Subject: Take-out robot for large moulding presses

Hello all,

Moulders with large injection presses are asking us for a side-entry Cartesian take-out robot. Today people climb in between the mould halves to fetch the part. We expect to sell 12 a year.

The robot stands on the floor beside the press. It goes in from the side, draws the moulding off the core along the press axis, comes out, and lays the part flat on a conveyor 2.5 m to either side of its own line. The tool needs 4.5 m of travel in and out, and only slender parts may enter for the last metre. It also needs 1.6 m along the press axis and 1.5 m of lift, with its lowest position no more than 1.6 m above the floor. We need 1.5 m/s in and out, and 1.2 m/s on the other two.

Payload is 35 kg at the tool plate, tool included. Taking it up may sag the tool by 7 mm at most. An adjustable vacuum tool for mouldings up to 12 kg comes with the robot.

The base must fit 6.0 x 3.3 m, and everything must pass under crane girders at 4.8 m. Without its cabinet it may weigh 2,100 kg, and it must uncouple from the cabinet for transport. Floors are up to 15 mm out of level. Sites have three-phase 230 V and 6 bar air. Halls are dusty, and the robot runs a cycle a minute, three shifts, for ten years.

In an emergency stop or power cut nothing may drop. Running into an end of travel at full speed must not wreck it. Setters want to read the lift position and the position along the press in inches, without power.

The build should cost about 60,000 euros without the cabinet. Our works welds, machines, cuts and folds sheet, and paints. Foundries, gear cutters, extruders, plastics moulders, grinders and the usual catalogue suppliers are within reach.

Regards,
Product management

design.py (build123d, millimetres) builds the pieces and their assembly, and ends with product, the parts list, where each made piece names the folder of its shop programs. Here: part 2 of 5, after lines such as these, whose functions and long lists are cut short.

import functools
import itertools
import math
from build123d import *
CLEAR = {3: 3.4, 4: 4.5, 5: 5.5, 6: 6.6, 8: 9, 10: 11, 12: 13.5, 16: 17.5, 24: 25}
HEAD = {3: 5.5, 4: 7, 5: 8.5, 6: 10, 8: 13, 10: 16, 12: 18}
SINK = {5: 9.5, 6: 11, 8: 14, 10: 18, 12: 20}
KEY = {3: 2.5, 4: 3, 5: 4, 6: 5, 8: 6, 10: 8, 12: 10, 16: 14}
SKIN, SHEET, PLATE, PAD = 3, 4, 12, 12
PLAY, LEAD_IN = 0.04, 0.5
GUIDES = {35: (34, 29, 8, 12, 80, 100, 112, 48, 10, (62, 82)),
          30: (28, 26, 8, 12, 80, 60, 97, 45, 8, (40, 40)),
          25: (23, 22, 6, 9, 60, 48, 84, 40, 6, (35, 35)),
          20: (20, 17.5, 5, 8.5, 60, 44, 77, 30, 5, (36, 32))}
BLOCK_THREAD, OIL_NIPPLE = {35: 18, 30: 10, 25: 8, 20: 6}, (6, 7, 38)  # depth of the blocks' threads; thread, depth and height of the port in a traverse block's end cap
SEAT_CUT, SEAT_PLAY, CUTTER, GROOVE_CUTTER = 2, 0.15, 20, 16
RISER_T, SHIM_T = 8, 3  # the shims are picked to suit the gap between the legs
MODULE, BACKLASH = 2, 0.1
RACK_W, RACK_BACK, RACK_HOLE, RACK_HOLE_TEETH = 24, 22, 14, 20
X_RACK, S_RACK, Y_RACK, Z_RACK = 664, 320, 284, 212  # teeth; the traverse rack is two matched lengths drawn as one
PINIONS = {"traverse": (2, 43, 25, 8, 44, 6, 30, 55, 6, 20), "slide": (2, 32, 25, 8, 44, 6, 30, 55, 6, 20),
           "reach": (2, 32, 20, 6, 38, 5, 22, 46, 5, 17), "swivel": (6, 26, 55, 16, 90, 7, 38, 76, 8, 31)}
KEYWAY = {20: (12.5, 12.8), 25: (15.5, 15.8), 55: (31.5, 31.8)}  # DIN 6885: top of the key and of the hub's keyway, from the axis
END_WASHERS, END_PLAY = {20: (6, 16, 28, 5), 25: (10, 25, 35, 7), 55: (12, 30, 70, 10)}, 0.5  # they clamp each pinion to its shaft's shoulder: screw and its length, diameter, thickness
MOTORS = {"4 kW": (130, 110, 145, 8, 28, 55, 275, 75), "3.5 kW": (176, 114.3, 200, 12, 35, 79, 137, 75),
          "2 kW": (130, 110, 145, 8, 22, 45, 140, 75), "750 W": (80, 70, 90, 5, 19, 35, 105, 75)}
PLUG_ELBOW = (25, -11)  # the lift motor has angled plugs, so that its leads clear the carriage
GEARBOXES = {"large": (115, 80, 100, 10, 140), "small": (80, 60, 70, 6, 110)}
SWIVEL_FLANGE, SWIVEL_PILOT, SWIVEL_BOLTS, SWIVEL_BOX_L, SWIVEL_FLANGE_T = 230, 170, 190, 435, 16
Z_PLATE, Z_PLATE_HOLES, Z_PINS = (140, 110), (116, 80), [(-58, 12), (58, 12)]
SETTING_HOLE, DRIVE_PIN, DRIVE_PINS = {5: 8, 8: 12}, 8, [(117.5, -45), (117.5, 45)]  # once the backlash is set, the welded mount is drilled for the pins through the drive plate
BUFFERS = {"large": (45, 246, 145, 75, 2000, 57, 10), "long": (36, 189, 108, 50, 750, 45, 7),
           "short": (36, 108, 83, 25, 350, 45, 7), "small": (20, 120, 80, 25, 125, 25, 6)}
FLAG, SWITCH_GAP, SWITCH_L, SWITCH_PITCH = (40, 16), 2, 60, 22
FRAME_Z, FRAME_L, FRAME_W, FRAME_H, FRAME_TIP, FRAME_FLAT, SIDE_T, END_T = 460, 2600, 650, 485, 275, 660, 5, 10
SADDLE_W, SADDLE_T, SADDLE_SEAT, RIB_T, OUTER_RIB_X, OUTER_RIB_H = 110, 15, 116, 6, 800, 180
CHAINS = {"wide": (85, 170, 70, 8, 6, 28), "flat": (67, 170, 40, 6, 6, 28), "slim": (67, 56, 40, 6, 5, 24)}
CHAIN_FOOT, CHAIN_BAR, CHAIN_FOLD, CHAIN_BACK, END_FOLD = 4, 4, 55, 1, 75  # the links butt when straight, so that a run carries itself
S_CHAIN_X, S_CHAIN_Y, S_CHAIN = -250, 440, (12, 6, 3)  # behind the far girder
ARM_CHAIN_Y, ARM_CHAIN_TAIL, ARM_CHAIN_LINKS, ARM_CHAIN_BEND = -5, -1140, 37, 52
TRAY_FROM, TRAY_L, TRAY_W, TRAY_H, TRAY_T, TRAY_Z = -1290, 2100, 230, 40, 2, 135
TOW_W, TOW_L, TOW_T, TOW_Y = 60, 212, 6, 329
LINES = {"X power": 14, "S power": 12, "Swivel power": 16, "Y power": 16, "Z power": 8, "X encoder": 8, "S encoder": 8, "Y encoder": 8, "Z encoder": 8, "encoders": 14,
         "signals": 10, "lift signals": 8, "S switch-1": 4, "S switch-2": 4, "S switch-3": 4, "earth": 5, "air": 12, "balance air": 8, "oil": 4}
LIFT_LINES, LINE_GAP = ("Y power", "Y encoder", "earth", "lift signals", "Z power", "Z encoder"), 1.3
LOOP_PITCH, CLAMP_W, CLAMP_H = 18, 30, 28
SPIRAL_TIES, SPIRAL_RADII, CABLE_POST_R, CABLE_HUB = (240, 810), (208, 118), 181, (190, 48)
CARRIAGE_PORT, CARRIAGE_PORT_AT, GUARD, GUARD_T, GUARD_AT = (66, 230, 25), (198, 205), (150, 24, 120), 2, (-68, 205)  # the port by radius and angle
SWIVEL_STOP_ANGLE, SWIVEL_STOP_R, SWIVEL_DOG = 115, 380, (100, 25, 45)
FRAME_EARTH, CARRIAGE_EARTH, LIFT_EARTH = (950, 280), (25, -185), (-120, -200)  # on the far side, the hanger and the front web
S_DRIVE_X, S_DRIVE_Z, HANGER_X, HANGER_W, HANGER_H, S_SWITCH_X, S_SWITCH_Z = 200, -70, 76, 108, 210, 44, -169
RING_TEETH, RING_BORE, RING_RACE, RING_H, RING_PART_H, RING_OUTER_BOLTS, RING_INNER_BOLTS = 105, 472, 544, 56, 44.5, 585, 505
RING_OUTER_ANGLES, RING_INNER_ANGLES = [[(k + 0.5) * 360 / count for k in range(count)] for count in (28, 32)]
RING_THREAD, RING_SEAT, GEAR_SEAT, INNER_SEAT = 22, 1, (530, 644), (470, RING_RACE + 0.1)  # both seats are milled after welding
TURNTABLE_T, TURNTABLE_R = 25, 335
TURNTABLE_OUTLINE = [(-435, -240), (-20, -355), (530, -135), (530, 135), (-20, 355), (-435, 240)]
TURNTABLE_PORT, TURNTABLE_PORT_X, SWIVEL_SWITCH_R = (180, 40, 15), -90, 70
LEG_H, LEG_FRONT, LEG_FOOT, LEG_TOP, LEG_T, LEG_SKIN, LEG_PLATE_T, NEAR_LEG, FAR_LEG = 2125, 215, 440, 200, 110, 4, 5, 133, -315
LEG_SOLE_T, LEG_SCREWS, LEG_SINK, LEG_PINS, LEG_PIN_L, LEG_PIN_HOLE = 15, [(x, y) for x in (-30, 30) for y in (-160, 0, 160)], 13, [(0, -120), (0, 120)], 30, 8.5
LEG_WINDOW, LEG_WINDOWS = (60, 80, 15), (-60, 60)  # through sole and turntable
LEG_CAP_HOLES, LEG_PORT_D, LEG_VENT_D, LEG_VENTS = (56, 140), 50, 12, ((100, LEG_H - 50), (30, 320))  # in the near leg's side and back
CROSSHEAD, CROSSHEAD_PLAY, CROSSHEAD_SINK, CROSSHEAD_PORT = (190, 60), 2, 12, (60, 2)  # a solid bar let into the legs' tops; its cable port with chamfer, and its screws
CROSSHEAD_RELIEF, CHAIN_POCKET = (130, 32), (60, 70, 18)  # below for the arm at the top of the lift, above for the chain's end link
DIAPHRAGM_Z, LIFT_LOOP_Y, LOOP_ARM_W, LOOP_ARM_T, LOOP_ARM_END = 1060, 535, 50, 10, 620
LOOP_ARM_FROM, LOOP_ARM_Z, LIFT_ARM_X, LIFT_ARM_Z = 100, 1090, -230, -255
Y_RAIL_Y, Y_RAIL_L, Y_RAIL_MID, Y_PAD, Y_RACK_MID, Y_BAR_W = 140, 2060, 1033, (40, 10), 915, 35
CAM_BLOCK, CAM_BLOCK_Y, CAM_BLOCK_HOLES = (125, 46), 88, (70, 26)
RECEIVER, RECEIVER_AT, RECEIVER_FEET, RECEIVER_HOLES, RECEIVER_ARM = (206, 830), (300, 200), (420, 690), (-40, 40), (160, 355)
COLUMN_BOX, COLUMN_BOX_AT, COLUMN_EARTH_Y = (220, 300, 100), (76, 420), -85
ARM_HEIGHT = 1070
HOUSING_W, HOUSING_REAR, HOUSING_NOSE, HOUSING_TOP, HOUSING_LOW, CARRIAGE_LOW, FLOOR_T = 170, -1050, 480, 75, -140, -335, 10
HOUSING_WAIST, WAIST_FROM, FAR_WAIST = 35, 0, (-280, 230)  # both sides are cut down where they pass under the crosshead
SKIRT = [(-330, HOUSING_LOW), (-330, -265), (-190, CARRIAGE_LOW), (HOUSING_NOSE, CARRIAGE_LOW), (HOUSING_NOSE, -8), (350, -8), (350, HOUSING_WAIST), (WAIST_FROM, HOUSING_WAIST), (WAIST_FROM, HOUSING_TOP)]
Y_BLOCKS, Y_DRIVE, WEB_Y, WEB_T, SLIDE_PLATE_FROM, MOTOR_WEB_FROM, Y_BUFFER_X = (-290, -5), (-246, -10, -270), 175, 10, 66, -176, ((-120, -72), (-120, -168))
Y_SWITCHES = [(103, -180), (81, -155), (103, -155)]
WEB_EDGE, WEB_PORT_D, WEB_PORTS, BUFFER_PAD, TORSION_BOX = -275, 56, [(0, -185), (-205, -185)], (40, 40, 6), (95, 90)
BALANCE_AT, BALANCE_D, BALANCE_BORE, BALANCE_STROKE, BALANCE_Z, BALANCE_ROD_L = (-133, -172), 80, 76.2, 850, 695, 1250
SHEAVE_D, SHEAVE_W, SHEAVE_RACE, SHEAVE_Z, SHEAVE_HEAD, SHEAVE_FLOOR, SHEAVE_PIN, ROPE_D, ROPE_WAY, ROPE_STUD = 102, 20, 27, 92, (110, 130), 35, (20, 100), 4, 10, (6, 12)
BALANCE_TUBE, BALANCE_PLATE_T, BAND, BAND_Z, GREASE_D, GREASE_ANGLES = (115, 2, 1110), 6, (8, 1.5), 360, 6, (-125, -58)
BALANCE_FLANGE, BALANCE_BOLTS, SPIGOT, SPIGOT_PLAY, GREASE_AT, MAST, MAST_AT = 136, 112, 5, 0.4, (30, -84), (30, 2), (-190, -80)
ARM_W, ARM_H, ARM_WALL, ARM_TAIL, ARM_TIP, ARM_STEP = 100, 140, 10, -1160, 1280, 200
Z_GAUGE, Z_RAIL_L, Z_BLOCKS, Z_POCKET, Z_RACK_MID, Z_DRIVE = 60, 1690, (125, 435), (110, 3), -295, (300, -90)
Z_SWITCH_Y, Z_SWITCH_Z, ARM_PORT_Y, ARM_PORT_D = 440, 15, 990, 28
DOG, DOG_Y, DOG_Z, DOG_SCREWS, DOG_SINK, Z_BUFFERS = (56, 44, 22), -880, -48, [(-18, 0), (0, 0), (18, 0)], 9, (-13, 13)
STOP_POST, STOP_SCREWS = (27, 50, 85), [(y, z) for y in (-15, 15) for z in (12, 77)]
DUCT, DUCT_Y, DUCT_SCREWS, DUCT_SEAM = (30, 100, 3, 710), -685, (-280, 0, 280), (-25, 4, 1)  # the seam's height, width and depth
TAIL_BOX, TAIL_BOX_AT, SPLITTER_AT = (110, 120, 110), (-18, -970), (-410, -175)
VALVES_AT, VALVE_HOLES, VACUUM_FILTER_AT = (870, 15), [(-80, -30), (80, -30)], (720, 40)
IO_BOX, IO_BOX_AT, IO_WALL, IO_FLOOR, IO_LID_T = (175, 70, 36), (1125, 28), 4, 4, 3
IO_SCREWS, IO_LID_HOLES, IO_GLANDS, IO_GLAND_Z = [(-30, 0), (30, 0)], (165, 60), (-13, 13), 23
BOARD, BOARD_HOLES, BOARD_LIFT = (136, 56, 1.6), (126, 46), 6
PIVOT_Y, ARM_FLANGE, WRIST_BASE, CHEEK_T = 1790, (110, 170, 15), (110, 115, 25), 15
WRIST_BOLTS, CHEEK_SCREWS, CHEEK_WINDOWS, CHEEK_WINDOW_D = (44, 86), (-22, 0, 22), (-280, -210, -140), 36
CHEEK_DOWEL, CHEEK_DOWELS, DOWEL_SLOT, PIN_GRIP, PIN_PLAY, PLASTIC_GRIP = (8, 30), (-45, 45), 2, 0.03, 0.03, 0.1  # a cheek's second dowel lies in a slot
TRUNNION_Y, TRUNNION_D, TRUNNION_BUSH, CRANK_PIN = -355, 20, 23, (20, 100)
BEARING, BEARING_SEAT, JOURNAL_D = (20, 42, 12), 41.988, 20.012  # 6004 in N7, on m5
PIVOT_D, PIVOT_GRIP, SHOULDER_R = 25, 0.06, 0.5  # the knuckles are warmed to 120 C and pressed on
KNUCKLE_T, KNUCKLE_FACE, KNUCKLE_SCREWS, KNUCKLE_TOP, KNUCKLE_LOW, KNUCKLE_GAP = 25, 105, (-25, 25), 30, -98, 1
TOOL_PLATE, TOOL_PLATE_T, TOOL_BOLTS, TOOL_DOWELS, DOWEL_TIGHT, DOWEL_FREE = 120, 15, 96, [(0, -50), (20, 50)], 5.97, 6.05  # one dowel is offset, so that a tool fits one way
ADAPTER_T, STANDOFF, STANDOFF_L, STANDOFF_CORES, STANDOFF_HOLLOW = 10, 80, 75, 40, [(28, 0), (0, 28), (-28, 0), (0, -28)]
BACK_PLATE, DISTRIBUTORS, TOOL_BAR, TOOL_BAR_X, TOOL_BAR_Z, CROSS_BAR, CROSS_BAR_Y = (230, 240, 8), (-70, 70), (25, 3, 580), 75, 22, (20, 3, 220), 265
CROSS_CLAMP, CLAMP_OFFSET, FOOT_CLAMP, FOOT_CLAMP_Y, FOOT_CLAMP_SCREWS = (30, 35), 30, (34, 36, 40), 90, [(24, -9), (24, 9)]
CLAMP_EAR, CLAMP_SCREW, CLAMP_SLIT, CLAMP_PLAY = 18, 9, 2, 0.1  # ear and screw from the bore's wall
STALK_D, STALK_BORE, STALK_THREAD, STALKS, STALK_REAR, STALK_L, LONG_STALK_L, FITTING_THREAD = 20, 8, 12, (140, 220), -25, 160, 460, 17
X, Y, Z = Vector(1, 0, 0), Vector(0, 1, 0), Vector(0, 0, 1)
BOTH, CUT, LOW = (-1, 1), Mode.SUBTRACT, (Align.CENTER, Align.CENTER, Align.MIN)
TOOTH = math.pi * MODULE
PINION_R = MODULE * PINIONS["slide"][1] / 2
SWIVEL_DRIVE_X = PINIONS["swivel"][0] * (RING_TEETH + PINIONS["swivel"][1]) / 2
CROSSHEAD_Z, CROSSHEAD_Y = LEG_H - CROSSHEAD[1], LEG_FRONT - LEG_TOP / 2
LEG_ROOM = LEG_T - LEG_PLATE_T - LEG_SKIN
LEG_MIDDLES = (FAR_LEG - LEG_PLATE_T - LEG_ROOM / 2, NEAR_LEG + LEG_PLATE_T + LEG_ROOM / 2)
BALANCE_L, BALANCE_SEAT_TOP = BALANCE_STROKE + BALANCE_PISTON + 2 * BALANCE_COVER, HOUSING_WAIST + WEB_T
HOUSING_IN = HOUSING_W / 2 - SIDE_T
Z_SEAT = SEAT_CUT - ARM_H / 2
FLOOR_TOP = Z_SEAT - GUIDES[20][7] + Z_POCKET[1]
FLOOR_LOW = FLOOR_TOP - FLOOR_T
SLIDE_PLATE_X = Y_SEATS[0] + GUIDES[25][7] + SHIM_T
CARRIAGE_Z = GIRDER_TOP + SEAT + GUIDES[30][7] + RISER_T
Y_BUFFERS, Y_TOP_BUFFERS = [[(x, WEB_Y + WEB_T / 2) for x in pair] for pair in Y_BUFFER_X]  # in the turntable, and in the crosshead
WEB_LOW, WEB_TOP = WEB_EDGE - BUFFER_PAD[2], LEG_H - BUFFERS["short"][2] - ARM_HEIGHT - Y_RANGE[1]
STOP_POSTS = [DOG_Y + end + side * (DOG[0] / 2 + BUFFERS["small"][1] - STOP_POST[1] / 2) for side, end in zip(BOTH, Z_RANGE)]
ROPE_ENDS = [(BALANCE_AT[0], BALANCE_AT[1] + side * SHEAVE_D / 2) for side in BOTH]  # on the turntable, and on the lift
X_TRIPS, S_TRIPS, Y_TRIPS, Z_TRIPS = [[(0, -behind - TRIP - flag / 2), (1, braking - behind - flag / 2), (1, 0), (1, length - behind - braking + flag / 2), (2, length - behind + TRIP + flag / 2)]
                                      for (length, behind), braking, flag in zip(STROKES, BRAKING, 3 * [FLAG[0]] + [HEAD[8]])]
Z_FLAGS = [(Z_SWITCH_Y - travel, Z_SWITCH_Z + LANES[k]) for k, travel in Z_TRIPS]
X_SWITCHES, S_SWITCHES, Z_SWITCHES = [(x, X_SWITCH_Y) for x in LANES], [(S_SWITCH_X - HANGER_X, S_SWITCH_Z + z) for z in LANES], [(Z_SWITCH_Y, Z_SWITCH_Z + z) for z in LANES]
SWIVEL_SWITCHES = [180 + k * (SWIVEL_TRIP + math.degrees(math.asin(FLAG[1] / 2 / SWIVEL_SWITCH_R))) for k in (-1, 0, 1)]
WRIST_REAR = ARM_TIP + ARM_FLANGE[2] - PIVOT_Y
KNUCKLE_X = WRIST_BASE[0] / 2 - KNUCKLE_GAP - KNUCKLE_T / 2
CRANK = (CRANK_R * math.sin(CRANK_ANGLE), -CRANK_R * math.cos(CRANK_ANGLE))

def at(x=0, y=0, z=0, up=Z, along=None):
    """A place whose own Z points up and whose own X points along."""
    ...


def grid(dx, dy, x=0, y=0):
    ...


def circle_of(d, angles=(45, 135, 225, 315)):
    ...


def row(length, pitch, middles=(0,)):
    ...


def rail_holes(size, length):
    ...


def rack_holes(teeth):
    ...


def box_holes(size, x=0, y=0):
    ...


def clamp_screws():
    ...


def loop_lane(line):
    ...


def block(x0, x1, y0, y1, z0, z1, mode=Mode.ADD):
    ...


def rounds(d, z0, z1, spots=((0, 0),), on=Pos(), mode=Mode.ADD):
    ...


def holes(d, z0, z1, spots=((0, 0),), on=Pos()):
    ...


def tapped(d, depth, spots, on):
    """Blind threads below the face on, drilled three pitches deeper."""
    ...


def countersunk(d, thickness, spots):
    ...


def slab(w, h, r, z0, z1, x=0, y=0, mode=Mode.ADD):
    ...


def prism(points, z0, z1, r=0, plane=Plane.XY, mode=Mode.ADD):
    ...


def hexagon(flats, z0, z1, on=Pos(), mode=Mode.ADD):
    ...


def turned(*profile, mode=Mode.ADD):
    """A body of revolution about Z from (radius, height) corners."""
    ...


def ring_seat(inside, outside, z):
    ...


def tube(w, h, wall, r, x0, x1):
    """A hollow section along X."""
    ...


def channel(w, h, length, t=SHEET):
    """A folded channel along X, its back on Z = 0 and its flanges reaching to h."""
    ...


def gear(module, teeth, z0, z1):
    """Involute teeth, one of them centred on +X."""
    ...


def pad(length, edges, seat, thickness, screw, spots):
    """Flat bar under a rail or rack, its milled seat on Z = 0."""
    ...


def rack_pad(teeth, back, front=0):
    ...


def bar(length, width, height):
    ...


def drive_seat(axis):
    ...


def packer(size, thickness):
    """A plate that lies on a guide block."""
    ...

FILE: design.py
def make_block_riser():
    return packer(30, RISER_T)


def make_cable_guard():
    """Carries the cables over the far rail."""
    w, h, length = GUARD
    with BuildPart() as p:
        channel(w, h, length, GUARD_T)
        holes(SINK[12], 0, GUARD_T, [(y - GUARD_AT[1], GUARD_AT[0] - x) for x, y in circle_of(RING_OUTER_BOLTS, RING_OUTER_ANGLES[7:9])])  # the way to two of the ring's screws
    return p.part


def make_s_drive_hanger():
    with BuildPart() as p:
        slab(HANGER_W, HANGER_H, 0, 0, PLATE, 0, -HANGER_H / 2)
        fillet(p.edges().filter_by(Axis.Z).group_by(Axis.Y)[0], 20)
        drive_seat("S")
        holes(12, 0, PLATE, S_SWITCHES)
        holes(6, 0, PLATE, [CARRIAGE_EARTH])
    return p.part


def chain_rise(kind, links):
    """From the lower run of a rolling chain to the upper."""
    return CHAINS[kind][0] / math.tan(math.pi / links[1] / 2)


def make_tow_arm():
    screw, spacing = CHAINS["flat"][4:]
    height = CARRIAGE_Z - TRAY_Z - TRAY_T - chain_rise("flat", S_CHAIN) + TOW_T
    with BuildPart() as p:
        channel(2 * TOW_L, height, TOW_W, TOW_T)
        split(bisect_by=Plane.XZ)
        holes(screw, 0, TOW_T, [(TOW_W / 2, S_CHAIN_Y - TOW_Y - TOW_L + side * spacing / 2) for side in BOTH])
    return p.part


# The column

def under_legs(spots):
    return [(middle + x, y) for middle in LEG_MIDDLES for x, y in spots]


def make_turntable():
    with BuildPart() as p:
        with BuildSketch() as outline:
            Polygon(*TURNTABLE_OUTLINE, align=None)
            corners = outline.vertices().group_by(Axis.X)
            fillet(corners[0] + corners[2], 20)
            fillet([v for v in outline.vertices() if abs(v.Y) > TURNTABLE_R], TURNTABLE_R)
        extrude(amount=TURNTABLE_T)
        ring_seat(*INNER_SEAT, 0)
        slab(*TURNTABLE_PORT, 0, TURNTABLE_T, TURNTABLE_PORT_X, SPIRAL_RADII[1], CUT)
        holes(SWIVEL_PILOT, 0, TURNTABLE_T, [(SWIVEL_DRIVE_X, 0)])  # milled with the ring's seat, which fixes the mesh
        holes(12, 0, TURNTABLE_T, circle_of(RING_INNER_BOLTS, RING_INNER_ANGLES) + grid(SWIVEL_BOLTS, SWIVEL_BOLTS, SWIVEL_DRIVE_X) + [BALANCE_AT])
        holes(12, 0, TURNTABLE_T, circle_of(2 * SWIVEL_SWITCH_R, SWIVEL_SWITCHES))
        holes(BUFFERS["short"][0], 0, TURNTABLE_T, Y_BUFFERS)
        tapped(ROPE_STUD[0], ROPE_STUD[1] + 2, ROPE_ENDS[:1], at(z=TURNTABLE_T))
        holes(CLEAR[12], 0, TURNTABLE_T, under_legs(LEG_SCREWS))
        holes(SINK[12], 0, LEG_SINK, under_legs(LEG_SCREWS))
        holes(DRIVE_PIN, 0, TURNTABLE_T, under_legs(LEG_PINS))
        for x, y in under_legs([(0, y) for y in LEG_WINDOWS]):
            slab(*LEG_WINDOW, 0, TURNTABLE_T, x, y, CUT)
    return p.part


def make_swivel_dog():
    return bar(*SWIVEL_DOG)


def make_cable_hub():
    d, length = CABLE_HUB
    with BuildPart() as p:
        rounds(d, 0, length)
        holes(d - 2 * SHEET, 0, length)
    return p.part


def leg_outline(inset=0, past=0):
    """A leg seen from the side: its front is plumb, its back leans."""
    lean = (LEG_FOOT - LEG_TOP) / LEG_H
    back = LEG_FRONT - LEG_FOOT + inset * math.hypot(1, lean)
    return [(back - past * lean, -past), (LEG_FRONT - inset, -past), (LEG_FRONT - inset, LEG_H + past), (back + (LEG_H + past) * lean, LEG_H + past)]


def cam_block_z():
    return ARM_HEIGHT + Y_SWITCHES[0][1] + Y_TRIPS[0][1] + (FLAG[0] - CAM_BLOCK[0]) / 2


def make_leg_plate():
    with BuildPart() as p:
        prism(leg_outline(), 0, LEG_PLATE_T)
        block(-LEG_FOOT, LEG_FOOT, CROSSHEAD_Z, LEG_H, 0, LEG_PLATE_T, CUT)
        holes(5, 0, LEG_PLATE_T, grid(*CAM_BLOCK_HOLES[::-1], CAM_BLOCK_Y, cam_block_z()))
    return p.part


def make_cam_block():
    """Trips the lift's lower limit switch."""
    with BuildPart() as p:
        Box(*CAM_BLOCK, PAD, align=LOW)
        holes(CLEAR[5], 0, PAD, grid(*CAM_BLOCK_HOLES))
        holes(SINK[5], PAD / 2, PAD, grid(*CAM_BLOCK_HOLES))
    return p.part


def leg_form(inset):
    with BuildPart() as p:
        prism(leg_outline(inset, 20), 0, LEG_T - LEG_PLATE_T - inset)
        fillet(p.edges().group_by(Axis.Z)[-1].sort_by(SortBy.LENGTH)[-2:], 2 * LEG_SKIN - inset)
    return p.part


def leg_shell():
    with BuildPart() as p:
        add(leg_form(0))
        add(leg_form(LEG_SKIN), mode=CUT)
        block(-LEG_FOOT, LEG_FOOT, 0, LEG_H, 0, LEG_T, Mode.INTERSECT)
    return p.part


def make_near_leg():
    back = at(LEG_FRONT - LEG_FOOT, 0, 0, Vector(-LEG_H, LEG_FOOT - LEG_TOP).normalized(), Z)
    with BuildPart() as p:
        add(leg_shell())
        holes(LEG_VENT_D, 0, LEG_T, LEG_VENTS[:1])
        holes(LEG_VENT_D, -2 * LEG_SKIN, LEG_SKIN, LEG_VENTS[1:], back)
    return p.part


def make_far_leg():
    with BuildPart() as p:
        add(leg_shell())
        mirror(about=Plane.XY, mode=Mode.REPLACE)
        holes(LEG_PORT_D, -LEG_T, 0, [COLUMN_BOX_AT])
        holes(CLEAR[5], -LEG_T, 0, box_holes(COLUMN_BOX, *COLUMN_BOX_AT))
        holes(CLEAR[6], -LEG_T, 0, [(COLUMN_EARTH_Y, COLUMN_BOX_AT[1] - COLUMN_BOX[1] / 4)])
    return p.part


def leg_bulkhead(height, thickness):
    """A level plate that fills a leg, its top at that height."""
    (foot, _), (front, _), _, (top, _) = leg_outline(LEG_SKIN)
    with BuildPart() as p:
        block(-LEG_ROOM / 2, LEG_ROOM / 2, math.ceil(foot + (top - foot) * height / LEG_H), front, 0, thickness)
        chamfer(p.edges().filter_by(Axis.Z), 2 * LEG_SKIN)
    return p.part


def make_leg_diaphragm():
    with BuildPart() as p:
        add(leg_bulkhead(DIAPHRAGM_Z + RIB_T, RIB_T))
        holes(70, 0, RIB_T, [(0, 95)])
    return p.part


def make_leg_sole():
    with BuildPart() as p:
        add(leg_bulkhead(LEG_SOLE_T, LEG_SOLE_T))
        holes(12, 0, LEG_SOLE_T, LEG_SCREWS)
        holes(LEG_PIN_HOLE, 0, LEG_SOLE_T, LEG_PINS)
        for y in LEG_WINDOWS:
            slab(*LEG_WINDOW, 0, LEG_SOLE_T, 0, y, CUT)
    return p.part


def loop_arm(start):
    with BuildPart() as p:
        block(start, LOOP_ARM_END, -LOOP_ARM_W / 2, LOOP_ARM_W / 2, 0, LOOP_ARM_T)
        fillet(p.edges().filter_by(Axis.Z).group_by(Axis.X)[-1], 10)
        holes(6, 0, LOOP_ARM_T, [(LIFT_LOOP_Y + y, 0) for _, y in clamp_screws()])
    return p.part


def make_loop_arm():
    return loop_arm(LOOP_ARM_FROM)


def make_receiver_arm():
    with BuildPart() as p:
        block(*RECEIVER_ARM, -LOOP_ARM_W / 2, LOOP_ARM_W / 2, 0, LOOP_ARM_T)
        holes(CLEAR[8], 0, LOOP_ARM_T, [(RECEIVER_AT[0] + y, 0) for y in RECEIVER_HOLES])
    return p.part


def make_y_rail_pad():
    """Its groove takes the arm's moment off the rail's screws."""
    (w, t), half = Y_PAD, (GUIDES[25][0] + SEAT_PLAY) / 2
    return pad(Y_RAIL_L, (-w / 2, w / 2), (-half, half), t, GUIDES[25][2], [(x, 0) for x in rail_holes(25, Y_RAIL_L)])


def make_leg_cap():
    """The crosshead's seat inside a leg."""
    with BuildPart() as p:
        add(leg_bulkhead(CROSSHEAD_Z, PLATE))
        holes(LEG_PORT_D, 0, PLATE, [(0, CROSSHEAD_Y)])
        holes(10, 0, PLATE, grid(*LEG_CAP_HOLES, 0, CROSSHEAD_Y))
    return p.part


def crosshead_screws():
    return under_legs(grid(*LEG_CAP_HOLES, 0, CROSSHEAD_Y))


def make_crosshead():
    (w, h), (port, edge), (pitch, _, _, _, screw, spacing) = CROSSHEAD, CROSSHEAD_PORT, CHAINS["slim"]
    rear, end = CROSSHEAD_Y - w / 2, LEG_ROOM / 2 - CROSSHEAD_PLAY
    with BuildPart() as p:
        block(LEG_MIDDLES[0] - end, LEG_MIDDLES[1] + end, rear, rear + w, 0, h)
        slab(CROSSHEAD_RELIEF[0], w, 0, 0, CROSSHEAD_RELIEF[1], 0, CROSSHEAD_Y, CUT)
        slab(CHAIN_POCKET[0], 2 * CHAIN_POCKET[1], CUTTER / 2, h - CHAIN_POCKET[2], h, 0, rear, CUT)
        holes(screw, 0, h, [(side * spacing / 2, ARM_CHAIN_Y + pitch / 2) for side in BOTH])
        holes(BUFFERS["short"][0], 0, h, Y_TOP_BUFFERS)
        with Locations(*[(x, y, h) for x, y in crosshead_screws()]):
            CounterBoreHole(CLEAR[10] / 2, SINK[10] / 2, CROSSHEAD_SINK, h)
        with Locations((LEG_MIDDLES[0], CROSSHEAD_Y, h)):
            CounterSinkHole(port / 2, port / 2 + edge, h, 90)
    return p.part


def make_y_rack_bar():
    back = FAR_LEG + PINION_R - Y_DRIVE[0]
    return rack_pad(Y_RACK, back, back + Y_BAR_W)


def make_sheave_head():
    """Slides in the balance tube."""
    d, length = SHEAVE_HEAD
    with BuildPart() as p:
        rounds(d, 0, length)
        with BuildSketch(Plane.XZ):
            with Locations((0, length)):
                SlotOverall(2 * (length - SHEAVE_FLOOR), SHEAVE_W, rotation=90)
        extrude(amount=d, both=True, mode=CUT)
        for side in BOTH:
            slab(SHEAVE_W, 2 * ROPE_WAY, 0, 0, length, 0, side * d / 2, CUT)
        holes(SHEAVE_PIN[0] - PLASTIC_GRIP, -d, d, on=at(0, 0, SHEAVE_Z, X))
        holes(16, 0, length)
    return p.part


# The lift carriage with the arm housing

def lift_block_holes(heights=Y_BLOCKS):
    return [spot for z in heights for spot in grid(*GUIDES[25][9], Y_RAIL_Y, z)]


def stop_post_holes():
    return [(post + y, FLOOR_TOP + z) for post in STOP_POSTS for y, z in STOP_SCREWS]


def make_housing_side():
    with BuildPart() as p:
        prism([(HOUSING_REAR, HOUSING_TOP), (HOUSING_REAR, HOUSING_LOW), *SKIRT], 0, SIDE_T, 5)
        holes(CLEAR[6], 0, SIDE_T, lift_block_holes())
        countersunk(6, SIDE_T, stop_post_holes())
    return p.part


def make_housing_far_side():
    with BuildPart() as p:
        slab(HOUSING_NOSE - HOUSING_REAR, HOUSING_TOP - HOUSING_LOW, 5, 0, SIDE_T, (HOUSING_NOSE + HOUSING_REAR) / 2, (HOUSING_TOP + HOUSING_LOW) / 2)
        slab(Z_PLATE[0] + 10, Z_PLATE[1] + 30, 5, 0, SIDE_T, *Z_DRIVE)
        holes(86, 0, SIDE_T, [Z_DRIVE])
        holes(5, 0, SIDE_T, grid(*Z_PLATE_HOLES, *Z_DRIVE))
        holes(DRIVE_PIN, 0, SIDE_T, Z_PINS, Pos(*Z_DRIVE))
        holes(12, 0, SIDE_T, Z_SWITCHES)
        slab(FAR_WAIST[1] - FAR_WAIST[0], 2 * (HOUSING_TOP - HOUSING_WAIST), 5, 0, SIDE_T, sum(FAR_WAIST) / 2, HOUSING_TOP, CUT)
        holes(26, 0, SIDE_T, lift_block_holes(Y_BLOCKS[1:]))  # the driver's way to the upper blocks
    return p.part


def reach_block_holes():
    return [spot for side in BOTH for y in Z_BLOCKS for spot in grid(*GUIDES[20][9][::-1], side * Z_GAUGE / 2, y)]


def make_housing_floor():
    with BuildPart() as p:
        block(-HOUSING_IN, HOUSING_IN, HOUSING_REAR, HOUSING_NOSE, 0, FLOOR_T)
        slab(70, 110, 8, 0, FLOOR_T, -HOUSING_IN, Z_DRIVE[0], CUT)
        for side in BOTH:
            for y in Z_BLOCKS:
                slab(GUIDES[20][5] + SEAT_PLAY, Z_POCKET[0], CUTTER / 2, FLOOR_T - Z_POCKET[1], FLOOR_T, side * Z_GAUGE / 2, y, CUT)  # their walls take the swivel's side load
        holes(CLEAR[5], 0, FLOOR_T, reach_block_holes() + [(HOUSING_IN - DUCT[0] / 2, DUCT_Y + y) for y in DUCT_SCREWS])
        holes(5, -FLOOR_T, 0, box_holes(TAIL_BOX), at(*TAIL_BOX_AT, 0, -Z, Y))
    return p.part


def make_nose_rib():
    return bar(2 * HOUSING_IN, WEB_T, 30)


def under_housing():
    """The edge of a web that runs along the near side, under the floor and round the far side's lower edge."""
    return [(HOUSING_IN, WEB_EDGE), (HOUSING_IN, FLOOR_LOW), (15 - HOUSING_IN, FLOOR_LOW), (15 - HOUSING_IN, HOUSING_LOW)]


def make_front_web():
    far, top = SLIDE_PLATE_X + WEB_T, WEB_TOP - BUFFER_PAD[2]
    with BuildPart() as p:
        prism([(far, WEB_EDGE), *under_housing(), (-HOUSING_W / 2, HOUSING_LOW), (-HOUSING_W / 2, top), (far, top)], 0, WEB_T)
        holes(WEB_PORT_D, 0, WEB_T, WEB_PORTS)
        holes(6, 0, WEB_T, [LIFT_EARTH])
    return p.part


def make_buffer_pad():
    return bar(*BUFFER_PAD)


def make_lift_loop_arm():
    return loop_arm(WEB_Y + WEB_T)


def make_block_shim():
    return packer(25, SHIM_T)


def make_motor_web():
    with BuildPart() as p:
        prism([(MOTOR_WEB_FROM, CARRIAGE_LOW), (MOTOR_WEB_FROM + 75, CARRIAGE_LOW), (-HOUSING_W / 2, WEB_EDGE), *under_housing(), (MOTOR_WEB_FROM, HOUSING_LOW)], 0, PLATE)
        drive_seat("Y")
        holes(WEB_PORT_D, 0, PLATE, WEB_PORTS[:1])
    return p.part


def make_slide_plate():
    with BuildPart() as p:
        block(SLIDE_PLATE_FROM, WEB_Y + WEB_T, Y_BLOCKS[0] - 40, Y_BLOCKS[1] + 40, 0, WEB_T)
        holes(CLEAR[6], 0, WEB_T, lift_block_holes())
        holes(12, 0, WEB_T, Y_SWITCHES)
    return p.part


def make_balance_shelf():
    near, far, side, rear = -HOUSING_W / 2, SLIDE_PLATE_X + WEB_T, MAST_AT[0] - 22, ROPE_ENDS[1][1] - 1.5 * ROPE_STUD[0]
    with BuildPart() as p:
        prism([(near, rear), (near, WEB_Y), (far, WEB_Y), (far, SLIDE_PLATE_FROM + 10), (side, 0), (side, rear)], 0, WEB_T)
        holes(ROPE_STUD[0], 0, WEB_T, ROPE_ENDS[1:])
    return p.part


def make_torsion_angle():
    """Closes a box with the front web and the shelf, so that the far blocks share the arm's moment. Its upright leg is at -Y."""
    (w, h), length = TORSION_BOX, -HOUSING_W / 2 - SLIDE_PLATE_X - WEB_T
    with BuildPart() as p:
        channel(2 * w, -h, length)
        split(bisect_by=Plane.XZ)
        holes(6, 0, w, [(length / 2, -h / 2)], at(up=-Y))  # vent
    return p.part


def make_balance_mast():
    """A short post under the balance seat."""
    w, wall = MAST
    with BuildPart() as p:
        tube(w, w, wall, 2 * wall, HOUSING_LOW + WEB_T, HOUSING_WAIST)
        holes(4, 0, w)  # vent
    return p.part

def make_balance_seat():
    """Lies on the far side and the mast, about the balance tube's axis."""
    x, y, reach = MAST_AT[0] - BALANCE_AT[0], MAST_AT[1] - BALANCE_AT[1], MAST[0] / 2 + 6
    with BuildPart() as p:
        block(x - reach, BALANCE_FLANGE / 2, GREASE_AT[1] - 14, y + reach, 0, WEB_T)
        fillet(p.edges().filter_by(Axis.Z), 10)
        holes(BALANCE_TUBE[0] + SPIGOT_PLAY, 0, WEB_T)
        holes(6, 0, WEB_T, grid(BALANCE_BOLTS, BALANCE_BOLTS) + [GREASE_AT])
    return p.part


def make_balance_tube():
    d, wall, top = BALANCE_TUBE
    return make_ring(d - 2 * wall, d, top - BALANCE_PLATE_T - BALANCE_SEAT_TOP + SPIGOT)


def make_balance_flange():
    with BuildPart() as p:
        slab(BALANCE_FLANGE, BALANCE_FLANGE, 10, 0, BALANCE_PLATE_T)
        holes(BALANCE_TUBE[0] + SPIGOT_PLAY / 2, 0, BALANCE_PLATE_T)
        holes(CLEAR[6], 0, BALANCE_PLATE_T, grid(BALANCE_BOLTS, BALANCE_BOLTS))
    return p.part


def make_balance_cap():
    with BuildPart() as p:
        rounds(BALANCE_TUBE[0], 0, BALANCE_PLATE_T)
        holes(OIL_NIPPLE[0], 0, BALANCE_PLATE_T)
    return p.part


def make_stop_post():
    with BuildPart() as p:
        Box(*STOP_POST, align=LOW)
        holes(6, -STOP_POST[0], STOP_POST[0], STOP_SCREWS, at(up=X))
        holes(BUFFERS["small"][0], -STOP_POST[1], STOP_POST[1], [(0, z) for z in Z_BUFFERS], at(0, 0, DOG_Z - FLOOR_TOP, Y))
    return p.part


def make_cable_duct():
    (w, h, wall, length), (seam, width, depth) = DUCT, DUCT_SEAM
    with BuildPart() as p:
        tube(w, h, wall, 0, -length / 2, length / 2)
        block(-length / 2, length / 2, -w / 2, depth - w / 2, seam - width / 2, seam + width / 2, CUT)
        holes(3.8, 0, h, [(x, 0) for x in DUCT_SCREWS])
        holes(3.3, 0, w, [(SPLITTER_AT[0] - DUCT_Y + side * 18, SPLITTER_AT[1] - FLOOR_LOW + h / 2) for side in BOTH], at(up=-Y))
    return p.part


# The arm

def make_inner_arm():
    """Along X; its near side is -Y."""
    pitch, _, _, _, screw, spacing = CHAINS["slim"]
    near = at(up=-Y)
    with BuildPart() as p:
        tube(ARM_W, ARM_H, ARM_WALL, 0, ARM_TAIL, ARM_TIP)
        prism([grid(2 * ARM_STEP, ARM_H, ARM_TAIL, ARM_H / 2)[k] for k in (0, 2, 3, 1)], -ARM_W, ARM_W, 10, Plane.XZ, CUT)
        for side in BOTH:
            slab(2 * (Z_RAIL_L + 1) + GROOVE_CUTTER, GUIDES[20][0] + SEAT_PLAY, GROOVE_CUTTER / 2, -ARM_H, Z_SEAT, ARM_TAIL, side * Z_GAUGE / 2, CUT)  # the rails' grooves
        holes(5, -ARM_H, 0, [(ARM_TAIL + Z_RAIL_L / 2 + x, side * Z_GAUGE / 2) for side in BOTH for x in rail_holes(20, Z_RAIL_L)])
        holes(screw, -ARM_H, 0, [(ARM_CHAIN_TAIL + pitch / 2, side * spacing / 2) for side in BOTH])
        holes(6, -ARM_W, 0, [(Z_RACK_MID + x, Z_DRIVE[1] + PINION_R + RACK_HOLE) for x in rack_holes(Z_RACK)], near)
        holes(8, -ARM_W, 0, Z_FLAGS, near)
        holes(8, 0, ARM_W, DOG_SCREWS, near * Pos(DOG_Y, DOG_Z))
        holes(6, 0, ARM_W, [VACUUM_FILTER_AT], near)
        holes(5, 0, ARM_W, VALVE_HOLES, near * Pos(*VALVES_AT))
        holes(4, 0, ARM_W, IO_SCREWS, near * Pos(*IO_BOX_AT))
        holes(ARM_PORT_D, 0, ARM_H, [(ARM_PORT_Y, 0)])  # the cable's and the hose's way out
    return p.part


def make_stop_dog():
    with BuildPart() as p:
        Box(*DOG, align=LOW)
        holes(CLEAR[8], 0, DOG[2], DOG_SCREWS)
        holes(SINK[8], DOG[2] - DOG_SINK, DOG[2], DOG_SCREWS)
    return p.part


def make_io_box():
    w, h, depth = IO_BOX
    with BuildPart() as p:
        slab(w, h, 5, 0, depth)
        slab(w - 2 * IO_WALL, h - 2 * IO_WALL, 2, IO_FLOOR, depth, mode=CUT)
        rounds(9, 0, depth, grid(*IO_LID_HOLES))
        rounds(7, 0, IO_FLOOR + BOARD_LIFT, grid(*BOARD_HOLES))
        holes(2.3, depth - 10, depth, grid(*IO_LID_HOLES))
        holes(2.3, 1.2, depth, grid(*BOARD_HOLES))
        holes(CLEAR[4], 0, IO_FLOOR, IO_SCREWS)
        holes(12.3, -w, w, [(y, IO_GLAND_Z) for y in IO_GLANDS], at(up=X))
    return p.part


def make_io_lid():
    with BuildPart() as p:
        slab(*IO_BOX[:2], 5, 0, IO_LID_T)
        holes(CLEAR[3], 0, IO_LID_T, grid(*IO_LID_HOLES))
    return p.part


def make_io_board():
    with BuildPart() as p:
        slab(*BOARD[:2], 0, 0, BOARD[2])
        holes(3.2, 0, BOARD[2], grid(*BOARD_HOLES))
    return p.part


# The wrist

def make_arm_flange():
    with BuildPart() as p:
        slab(*ARM_FLANGE[:2], 3, 0, ARM_FLANGE[2], 0, (ARM_H - ARM_FLANGE[1]) / 2 + 3)
        holes(8, 0, ARM_FLANGE[2], grid(*WRIST_BOLTS))
    return p.part


def make_wrist_base():
    w, _, t = WRIST_BASE
    with BuildPart() as p:
        Box(*WRIST_BASE, align=LOW)
        holes(CLEAR[8], 0, t, grid(*WRIST_BOLTS))
        for side in BOTH:
            face = at(side * w / 2, 0, t / 2, X * side)
            tapped(8, 17, [(y, 0) for y in CHEEK_SCREWS], face)
            holes(CHEEK_DOWEL[0] - PIN_GRIP, CHEEK_T - CHEEK_DOWEL[1] - 3, 0, [(y, 0) for y in CHEEK_DOWELS], face)
    return p.part


def seat(d, depth, top, x=0, y=0):
    """A fitted bore with its lead-in."""
    with Locations((x, y, top)):
        CounterSinkHole(d / 2, d / 2 + LEAD_IN, depth, 90)


def make_wrist_cheek():
    """Its inner face is up."""
    h = WRIST_BASE[1]
    with BuildPart() as p:
        block(WRIST_REAR, 0, -h / 2, h / 2, 0, CHEEK_T)
        rounds(h, 0, CHEEK_T)
        holes(CHEEK_WINDOW_D, 0, CHEEK_T, [(x, 0) for x in (*CHEEK_WINDOWS, 0)])
        seat(BEARING_SEAT, BEARING[2], CHEEK_T)
        seat(TRUNNION_BUSH, CHEEK_T, CHEEK_T, TRUNNION_Y)
        holes(CLEAR[8], 0, CHEEK_T, [(WRIST_REAR + WRIST_BASE[2] / 2, y) for y in CHEEK_SCREWS])
        holes(CHEEK_DOWEL[0] + PIN_PLAY, 0, CHEEK_T, [(WRIST_REAR + WRIST_BASE[2] / 2, CHEEK_DOWELS[0])])
        with BuildSketch():
            with Locations((WRIST_REAR + WRIST_BASE[2] / 2, CHEEK_DOWELS[1])):
                SlotCenterToCenter(DOWEL_SLOT, CHEEK_DOWEL[0] + PIN_PLAY, rotation=90)
        extrude(amount=CHEEK_T, mode=CUT)
    return p.part


def make_knuckle():
    with BuildPart() as p:
        with BuildSketch() as outline:
            Polygon((KNUCKLE_FACE, -40), (KNUCKLE_FACE, 40), (-30, KNUCKLE_TOP), (-30, -18), (30, KNUCKLE_LOW), (72, KNUCKLE_LOW), align=None)
            fillet([v for v in outline.vertices() if v.X < KNUCKLE_FACE - 1], 20)
        extrude(amount=KNUCKLE_T)
        seat(PIVOT_D, KNUCKLE_T, KNUCKLE_T)
        seat(CRANK_PIN[0], KNUCKLE_T, KNUCKLE_T, *CRANK)
        tapped(8, 16, [(y, 0) for y in KNUCKLE_SCREWS], at(KNUCKLE_FACE, 0, KNUCKLE_T / 2, X))
        holes(6, 0, CRANK[1] - KNUCKLE_LOW, on=at(*CRANK, KNUCKLE_T / 2, -Y))
    return p.part


def make_pivot_shaft():
    with BuildPart() as p:
        rounds(JOURNAL_D, 0, WRIST_BASE[0] + 2 * BEARING[2])
        chamfer(p.edges().filter_by(GeomType.CIRCLE), 1)
        rounds(PIVOT_D + PIVOT_GRIP, BEARING[2], BEARING[2] + WRIST_BASE[0])
        chamfer(p.edges().filter_by(GeomType.CIRCLE).group_by(SortBy.RADIUS)[-1], LEAD_IN)
        journal_edges = p.edges().filter_by(GeomType.CIRCLE).group_by(SortBy.RADIUS)[1].sort_by(Axis.Z)
        fillet(journal_edges[1:-1], SHOULDER_R)
    return p.part


def knuckle_screws():
    return [(side * KNUCKLE_X, y) for side in BOTH for y in KNUCKLE_SCREWS]


def make_tool_plate():
    with BuildPart() as p:
        slab(TOOL_PLATE, TOOL_PLATE, 6, 0, TOOL_PLATE_T)
        holes(CLEAR[8], 0, TOOL_PLATE_T, knuckle_screws())
        holes(SINK[8], TOOL_PLATE_T - 8.5, TOOL_PLATE_T, knuckle_screws())
        holes(8, 0, TOOL_PLATE_T, grid(TOOL_BOLTS, TOOL_BOLTS))
        holes(DOWEL_TIGHT, 0, TOOL_PLATE_T, TOOL_DOWELS)
    return p.part


# The tooling

def make_tool_adapter():
    """The face toward the wrist is up."""
    with BuildPart() as p:
        slab(TOOL_PLATE, TOOL_PLATE, 6, 0, ADAPTER_T)
        holes(CLEAR[8], 0, ADAPTER_T, grid(TOOL_BOLTS, TOOL_BOLTS))
        holes(DOWEL_FREE, 0, ADAPTER_T, [(x, -y) for x, y in TOOL_DOWELS])
        countersunk(8, ADAPTER_T, grid(STANDOFF_CORES, STANDOFF_CORES))
    return p.part


def standoff_outline():
    """Slotted profile 80 x 80, slot 8."""
    edge, side = STANDOFF / 2, []
    for y in (-STANDOFF_CORES / 2, STANDOFF_CORES / 2):
        slot = [(edge, 4), (edge - 4, 4), (edge - 4, 10), (edge - 7, 10), (edge - 12, 4)]
        side += [(x, y - w) for x, w in slot] + [(x, y + w) for x, w in reversed(slot)]
    side = [(edge, 3 - edge), *side, (edge, edge - 3)]
    return [(x * c - y * s, x * s + y * c) for c, s in ((1, 0), (0, 1), (-1, 0), (0, -1)) for x, y in side]


def make_tool_standoff():
    with BuildPart() as p:
        prism(standoff_outline(), 0, STANDOFF_L)
        prism(STANDOFF_HOLLOW, 0, STANDOFF_L, mode=CUT)
        for end in (at(up=-Z), at(z=STANDOFF_L)):
            tapped(8, 18, grid(STANDOFF_CORES, STANDOFF_CORES), end)
    return p.part


def make_tool_back():
    with BuildPart() as p:
        slab(*BACK_PLATE[:2], 8, 0, BACK_PLATE[2])
        holes(CLEAR[8], 0, BACK_PLATE[2], grid(STANDOFF_CORES, STANDOFF_CORES))
        holes(CLEAR[6], 0, BACK_PLATE[2], [spot for x, y in FOOT_CLAMP_SCREWS for spot in grid(2 * (TOOL_BAR_X + x), 2 * (FOOT_CLAMP_Y + y))])
        holes(8, 0, BACK_PLATE[2], [(0, y) for y in DISTRIBUTORS])
    return p.part


def make_tool_bar():
    d, wall, length = TOOL_BAR
    return make_ring(d - 2 * wall, d, length)


def make_cross_bar():
    d, wall, length = CROSS_BAR
    return make_ring(d - 2 * wall, d, length)


def clamp_eyes():
    """The eyes of a foot clamp and of a cross clamp: place, bore, width, and the height of the screw's head. Each has its bore along Z, its slit toward +X and that head toward +Y."""
    w, h = CROSS_CLAMP
    return {"foot": (at(up=Y, along=-X), TOOL_BAR[0], FOOT_CLAMP[1], FOOT_CLAMP[2] - TOOL_BAR_Z),
            "bar": (at(up=Y, along=-X), TOOL_BAR[0], w, h / 2), "stalk": (at(CLAMP_OFFSET), STALK_D, h, w / 2)}


def clamp_eye(kind):
    place, d, width, head = clamp_eyes()[kind]
    with Locations(*[place * at(0, 0, side * width / 2, Z * side) for side in BOTH]):
        CounterSinkHole((d + CLAMP_PLAY) / 2, (d + CLAMP_PLAY) / 2 + LEAD_IN, width, 90)
    with Locations(place):
        Box(d / 2 + CLAMP_EAR, CLAMP_SLIT, width, align=(Align.MIN, Align.CENTER, Align.CENTER), mode=CUT)
    holes(CLEAR[6], 0, head, on=place * at(d / 2 + CLAMP_SCREW, up=Y))
    holes(6, -2 * head, 0, on=place * at(d / 2 + CLAMP_SCREW, up=Y))


def make_foot_clamp():
    """The tool bar runs along Y."""
    heel, w, h = FOOT_CLAMP
    with BuildPart() as p:
        block(-TOOL_BAR[0] / 2 - CLAMP_EAR, heel, -w / 2, w / 2, -TOOL_BAR_Z, h - TOOL_BAR_Z)
        clamp_eye("foot")
        tapped(6, 14, FOOT_CLAMP_SCREWS, at(0, 0, -TOOL_BAR_Z, -Z))
    return p.part


def make_cross_clamp():
    """The tool bar runs along Y, a stalk or cross bar along Z."""
    w, h = CROSS_CLAMP
    with BuildPart() as p:
        block(-TOOL_BAR[0] / 2 - CLAMP_EAR, CLAMP_OFFSET + STALK_D / 2 + CLAMP_EAR, -w / 2, w / 2, -h / 2, h / 2)
        clamp_eye("bar")
        clamp_eye("stalk")
    return p.part


def stalk(length):
    with BuildPart() as p:
        rounds(STALK_D, 0, length)
        holes(STALK_BORE, 0, length)
        for end in (at(up=-Z), at(z=length)):
            tapped(STALK_THREAD, 20, [(0, 0)], end)
    return p.part


def make_short_stalk():
    return stalk(STALK_L)


def make_long_stalk():
    return stalk(LONG_STALK_L)


# Bought parts: fasteners

@functools.cache
def make_cap_screw(d, length):
    with BuildPart() as p:
        rounds(d, -length, 0)
        rounds(HEAD[d], 0, d)
        hexagon(KEY[d], 0.45 * d, d, mode=CUT)
    return p.part


def make_sunk_screw(d, length):
    with BuildPart() as p:
        turned((0, 0), (0, -length), (d / 2, -length), (d / 2, -0.62 * d), (1.12 * d, 0))
        hexagon(round(0.63 * d), -0.44 * d, 0, mode=CUT)
    return p.part


def make_hexagon_screw(d, length):
    with BuildPart() as p:
        rounds(d, -length, 0)
        hexagon(1.5 * d, 0, 0.625 * d)
    return p.part


def make_set_screw(d, length):
    with BuildPart() as p:
        rounds(d, -length, 0)
        chamfer(p.edges().sort_by(Axis.Z)[0], 0.6)
        hexagon(d / 2, -0.39 * length, 0, mode=CUT)
    return p.part


def make_tapping_screw(d, length):
    with BuildPart() as p:
        turned((0, -length), (0.1 * d, -length), (d / 2, 0.8 * d - length), (d / 2, 0), (0.95 * d, 0), (0.95 * d, 0.48 * d), (0.63 * d, 0.83 * d), (0, 0.83 * d))
    return p.part


def make_nut(d, flats, height):
    with BuildPart() as p:
        hexagon(flats, 0, height)
        holes(d, 0, height)
    return p.part


def make_ring(bore, outside, height):
    with BuildPart() as p:
        rounds(outside, 0, height)
        holes(bore, 0, height)
    return p.part


def make_bearing_inner_ring():
    with BuildPart() as p:
        rounds(27, 0, BEARING[2])
        holes(BEARING[0], 0, BEARING[2])
        chamfer(p.edges().filter_by(GeomType.CIRCLE).group_by(SortBy.RADIUS)[0], 0.6)
    return p.part


def make_dowel(d, length):
    with BuildPart() as p:
        rounds(d, 0, length)
        chamfer(p.edges().filter_by(GeomType.CIRCLE), d / 10)
    return p.part


# Bought parts: guides and gearing

def rail_section(size, play=0):
    w, h = GUIDES[size][0] / 2 + play, GUIDES[size][1]
    half = [(w, 0), (w, 0.3 * h), (w - 3, 0.42 * h), (w - 3, 0.6 * h), (w, 0.72 * h), (w, h - 2), (w - 2, h + play)]
    return half + [(-y, z) for y, z in reversed(half)]


def make_rail(size, length):
    _, h, screw, sunk = GUIDES[size][:4]
    spots = [(x, 0) for x in rail_holes(size, length)]
    with BuildPart() as p:
        prism(rail_section(size), -length / 2, length / 2, plane=Plane.YZ)
        holes(CLEAR[screw], 0, h, spots)
        holes(SINK[screw], h - sunk, h, spots)
    return p.part


def make_block(size):
    rail_w, _, _, _, _, w, length, h, screw, pattern = GUIDES[size]
    with BuildPart() as p:
        block(-length / 2, length / 2, -rail_w, rail_w, size / 4, h - 2)  # end caps with their wipers
        block(-0.37 * length, 0.37 * length, -w / 2, w / 2, h - 18 if size == 35 else size / 4, h)
        prism(rail_section(size, PLAY), -length, length, plane=Plane.YZ, mode=CUT)
        holes(screw, h - BLOCK_THREAD[size], h, grid(*pattern))
        if size == 35:
            holes(OIL_NIPPLE[0], -OIL_NIPPLE[1], 0, on=at(length / 2, 0, OIL_NIPPLE[2], X))
    return p.part


def make_oil_nipple():
    d, depth, _ = OIL_NIPPLE
    with BuildPart() as p:
        rounds(d, 2 - depth, 0)
        hexagon(10, 0, 6)
        rounds(9, 6, 16)
        holes(2.5, -depth, 16)
    return p.part


@functools.cache
def make_rack(teeth):
    half, flank = teeth * TOOTH / 2, MODULE * math.tan(math.radians(20))
    tooth = [(TOOTH / 4 - 1.25 * flank, -1.25 * MODULE), (TOOTH / 4 + flank, MODULE), (3 * TOOTH / 4 - flank, MODULE), (3 * TOOTH / 4 + 1.25 * flank, -1.25 * MODULE)]
    edge = [(k * TOOTH - half + x, y) for k in range(teeth) for x, y in tooth]
    spots = [(x, -RACK_HOLE) for x in rack_holes(teeth)]
    with BuildPart() as p:
        outline = Wire.make_polygon([(half, -RACK_BACK), (half, -1.25 * MODULE), *reversed(edge), (-half, -1.25 * MODULE), (-half, -RACK_BACK)])
        extrude(Face(outline), RACK_W, dir=Z)
        with Locations(*[(x, y, RACK_W) for x, y in spots]):
            CounterBoreHole(CLEAR[6] / 2, SINK[6] / 2, 7, RACK_W)
    return p.part


def raceway(play):
    """The slewing ring's row of balls, drawn as a rib on the inner ring."""
    r, z = RING_RACE / 2 + play, RING_H / 2
    return [(r, z - 8), (r + 7, z - 1), (r + 7, z + 1), (r, z + 8)]


def make_ring_gear():
    bolts = circle_of(RING_OUTER_BOLTS, RING_OUTER_ANGLES)
    with BuildPart() as p:
        gear(PINIONS["swivel"][0], RING_TEETH, 0, RING_PART_H)
        turned((0, 0), (RING_RACE / 2 + 0.1, 0), *raceway(0.1), (RING_RACE / 2 + 0.1, RING_H), (0, RING_H), mode=CUT)
        holes(12, 0, RING_THREAD, bolts)
    return p.part


def make_inner_ring():
    low = RING_H - RING_PART_H
    with BuildPart() as p:
        turned((RING_BORE / 2, low), (RING_RACE / 2, low), *raceway(0), (RING_RACE / 2, RING_H), (RING_BORE / 2, RING_H))
        holes(CLEAR[12], low, RING_H, circle_of(RING_INNER_BOLTS, RING_INNER_ANGLES))
    return p.part


# Bought parts: motors and gearboxes, their mounting face on Z = 0 and their shaft toward +Z

@functools.cache
def make_motor(kind):
    """Flange, frame and stator."""
    flange, pilot, bolts, screw, shaft, _, length, _ = MOTORS[kind]
    with BuildPart() as p:
        slab(flange, flange, 8, -length, 0)
        for x, y in circle_of(bolts + 1.6 * HEAD[screw]):
            slab(2.5 * HEAD[screw], 2.5 * HEAD[screw], 5, -length, -1.5 * screw, x, y, CUT)  # flutes for the flange screws
        rounds(pilot - PLAY, 0, 5)
        holes(CLEAR[screw], -length, 0, circle_of(bolts))
        holes(shaft + 3 + PLAY, -length, 5)
        holes(0.55 * flange + 1, 20 - length, -20)
    return p.part


@functools.cache
def make_rotor(kind):
    flange, _, _, _, shaft, reach, length, cap = MOTORS[kind]
    with BuildPart() as p:
        rounds(shaft, 0, reach)
        block(0, shaft / 2 + 2.5, -3, 3, 15, reach)
        rounds(shaft + 3, -length, 8)
        rounds(0.55 * flange, 20.1 - length, -20.1)
        rounds(12, 10 - length - cap, -length)
    return p.part


def motor_plugs(kind):
    """Where the power plug and the encoder plug end, on the cap's +Y side."""
    flange, *_, length, cap = MOTORS[kind]
    return [(side * flange / 5, flange * 0.9, -length - cap / 2 + side * cap / 5) for side in (1, -1)]


@functools.cache
def make_motor_cap(kind, angled=False):
    flange, _, bolts, screw, _, _, length, cap = MOTORS[kind]
    with BuildPart() as p:
        slab(flange, flange, flange / 10, -cap, 0)
        chamfer(p.edges().group_by(Axis.Z)[0], 3)
        for x, y, z in motor_plugs(kind):
            rounds(flange / 6, flange / 2 - 1, y, on=at(x, 0, z + length, Y))
            rounds(flange / 5, 0.6 * flange, 0.8 * flange, on=at(x, 0, z + length, Y))
            if angled:
                rounds(flange / 7, 0, PLUG_ELBOW[0], on=at(x, y + PLUG_ELBOW[1], z + length, X))
        holes(0.8 * flange, 5 - cap, 0)
        holes(HEAD[screw] + 0.5, -cap, 0, circle_of(bolts))
    return p.part


def motor_seat(kind, length):
    """A gearbox's inside: the recess and threads for the motor, and the room for the input hub."""
    _, pilot, bolts, screw, shaft, reach, _, _ = MOTORS[kind]
    holes(pilot, -length, 6 - length)
    holes(screw, -length, 2 * screw + 2 - length, circle_of(bolts))
    holes(2 * shaft + PLAY, -length, reach + 10.1 - length)
    holes(14 + PLAY, -length, 0)


@functools.cache
def make_gearbox(size, motor):
    body, pilot, bolts, screw, length = GEARBOXES[size]
    flange = MOTORS[motor][0]
    with BuildPart() as p:
        rounds(body, -0.55 * length, 0)
        rounds(body - 12, -length, 0)
        slab(flange, flange, 8, -length, -0.75 * length)
        rounds(pilot - PLAY, 0, 4)
        holes(screw, -2 * screw, 0, circle_of(bolts))
        holes(0.4 * body + PLAY, -25, 4)
        holes(0.7 * body + 1, -50, -25)
        motor_seat(motor, length)
    return p.part


def make_swivel_gearbox():
    flange = MOTORS["4 kW"][0]
    with BuildPart() as p:
        slab(SWIVEL_FLANGE, SWIVEL_FLANGE, 20, -SWIVEL_FLANGE_T, 0)
        turned((0, 0), (0, -SWIVEL_BOX_L), (62, -SWIVEL_BOX_L), (66, -400), (66, -285), (100, -270), (100, -170), (88, -160), (88, -140), (94, -135), (94, -45), (85, -35), (85, 0))
        slab(flange + 6, flange + 6, 8, -SWIVEL_BOX_L, 25 - SWIVEL_BOX_L)
        rounds(64, 0, 175, on=at(0, 0, -240, Y))  # oil expansion pot
        rounds(SWIVEL_PILOT - PLAY, 0, 5)
        holes(CLEAR[12], -SWIVEL_FLANGE_T, 0, grid(SWIVEL_BOLTS, SWIVEL_BOLTS))
        holes(0.4 * SWIVEL_PILOT + PLAY, -25, 5)
        holes(0.7 * SWIVEL_PILOT + 1, -50, -25)
        motor_seat("4 kW", SWIVEL_BOX_L)
    return p.part


@functools.cache
def make_gearbox_output(body, pinion):
    """Planet carrier and shaft with its key and its end thread."""
    _, _, bore, key, _, start = PINIONS[pinion][:6]
    (screw, length, _, _), end = END_WASHERS[bore], shaft_end(pinion)
    with BuildPart() as p:
        rounds(0.7 * body, -49.9, -25.1)
        rounds(0.4 * body, -30, start)
        rounds(bore - 0.02, start, end)
        chamfer(p.edges().sort_by(Axis.Z)[-1], 1)
        block(0, KEYWAY[bore][0], 0.01 - key / 2, key / 2 - 0.01, start + 1, end - 1.5)
        holes(screw, end - length, end)
    return p.part


def shaft_end(pinion):
    return PINIONS[pinion][7] - END_WASHERS[PINIONS[pinion][2]][3]


def make_end_washer(bore):
    screw, _, d, t = END_WASHERS[bore]
    with BuildPart() as p:
        rounds(d, 0, t)
        countersunk(screw, t, [(0, 0)])
    return p.part


@functools.cache
def make_gearbox_input(motor, length):
    """Keyed hub and sun shaft, from the motor's face."""
    shaft, reach = MOTORS[motor][4:6]
    with BuildPart() as p:
        rounds(2 * shaft, 8, reach + 10)
        rounds(14, reach, length - 50.4)
        holes(shaft + 0.02, 0, reach + 1)
        block(0, shaft / 2 + 2.8, -3.01, 3.01, 0, reach + 1, CUT)
    return p.part


def pinion(kind):
    module, teeth, bore, key, hub, start, face, end, screw, screw_z = PINIONS[kind]
    with BuildPart() as p:
        gear(module, teeth, face, end)
        rounds(hub, start, face)
        turned((0, start), (bore / 2 + LEAD_IN, start), (bore / 2, start + LEAD_IN), (bore / 2, end), (0, end), mode=CUT)
        block(0, KEYWAY[bore][1], -key / 2, key / 2, start, end, CUT)
        holes(END_WASHERS[bore][2] + END_PLAY, shaft_end(kind), end)
        holes(screw, 0, hub, on=at(0, 0, screw_z, X))
    return p.part


def make_traverse_pinion():
    return pinion("traverse")


@functools.cache
def make_slide_pinion():
    return pinion("slide")


def make_reach_pinion():
    return pinion("reach")


def make_swivel_pinion():
    return pinion("swivel")


# Bought parts: chains, switches, buffers, feet

@functools.cache
def make_chain_link(kind, end=False):
    """Its eyes are on Z, its pins one pitch along X. An end link swivels further, and has one bar, with a foot, two screw holes and combs that the cables are tied to."""
    pitch, w, h, wall, screw, spacing = CHAINS[kind]
    inner, middle, eye = w / 2 - wall, w / 2 - wall / 2, 0.8 * h
    fold, back = (h / 2 * math.tan(math.radians(angle / 2)) for angle in (CHAIN_FOLD, CHAIN_BACK))
    back = 0.36 * pitch if end else back
    plate = [(0, 0), (back, -h / 2), (pitch - back, -h / 2), (pitch, 0), (pitch - fold, h / 2), (fold, h / 2)]
    with BuildPart() as p:
        prism(plate[:4] if end else plate, inner, w / 2)
        rounds(eye, inner, w / 2, [(0, 0), (pitch, 0)])
        holes(eye + 0.6, inner, middle + 0.15)
        holes(eye + 0.6, middle - 0.15, w, [(pitch, 0)])
        rounds(0.3 * h, inner, w / 2, [(pitch, 0)])
        holes(0.3 * h + 0.3, inner, w)
        mirror(about=Plane.XY)
        block(0.27 * pitch, 0.73 * pitch, -h / 2 - CHAIN_FOOT * end, CHAIN_BAR - h / 2, 0.5 - inner, inner - 0.5)
        block(0.38 * pitch, 0.62 * pitch, -h / 2, CHAIN_BAR - h / 2, -middle + 1, middle - 1)
        if end:
            holes(CLEAR[screw], 0, h, [(pitch / 2, side * spacing / 2) for side in BOTH], at(up=-Y))
            with Locations(*[(x * pitch, -h / 2, z) for x in (0.3, 0.7) for z in row(2 * inner + 20, 12)]):
                Box(0.05 * pitch, h / 2 - 9, 8, align=(Align.CENTER, Align.MIN, Align.CENTER))
        else:
            block(0.27 * pitch, 0.73 * pitch, h / 2 - CHAIN_BAR, h / 2, 0.5 - inner, inner - 0.5)
            block(0.38 * pitch, 0.62 * pitch, h / 2 - CHAIN_BAR, h / 2, -middle + 1, middle - 1)
    return p.part


def make_loop_clamp():
    """Both halves of a split clamp."""
    with BuildPart() as p:
        slab(CLAMP_W, LOOP_PITCH * len(LIFT_LINES) + 30, 3, 0, CLAMP_H)
        holes(CLEAR[6], 0, CLAMP_H, clamp_screws())
        for line in LIFT_LINES:
            holes(LINES[line], -CLAMP_W, CLAMP_W, [(loop_lane(line), CLAMP_H / 2)], at(up=X))
    return p.part


def make_edging(w, h, r, wall):
    with BuildPart() as p:
        for lip, z0, z1 in ((0.8, -wall - 2, -wall), (0, -wall, 0), (3, 0, 2)):
            slab(w + 2 * lip, h + 2 * lip, r + lip, z0, z1)
        slab(w - 5, h - 5, r - 2.5, -wall - 2, 2, mode=CUT)
    return p.part


def make_tube_plug(w, h, bore, height):
    """A soft plug, 0.2 larger all round than its tube, with a hole for the cables."""
    with BuildPart() as p:
        slab(w + 0.4, h + 0.4, 1, -15, 0)
        chamfer(p.edges().group_by(Axis.Z)[0], 0.8)
        holes(bore, -15, 0, [(0, height)])
    return p.part
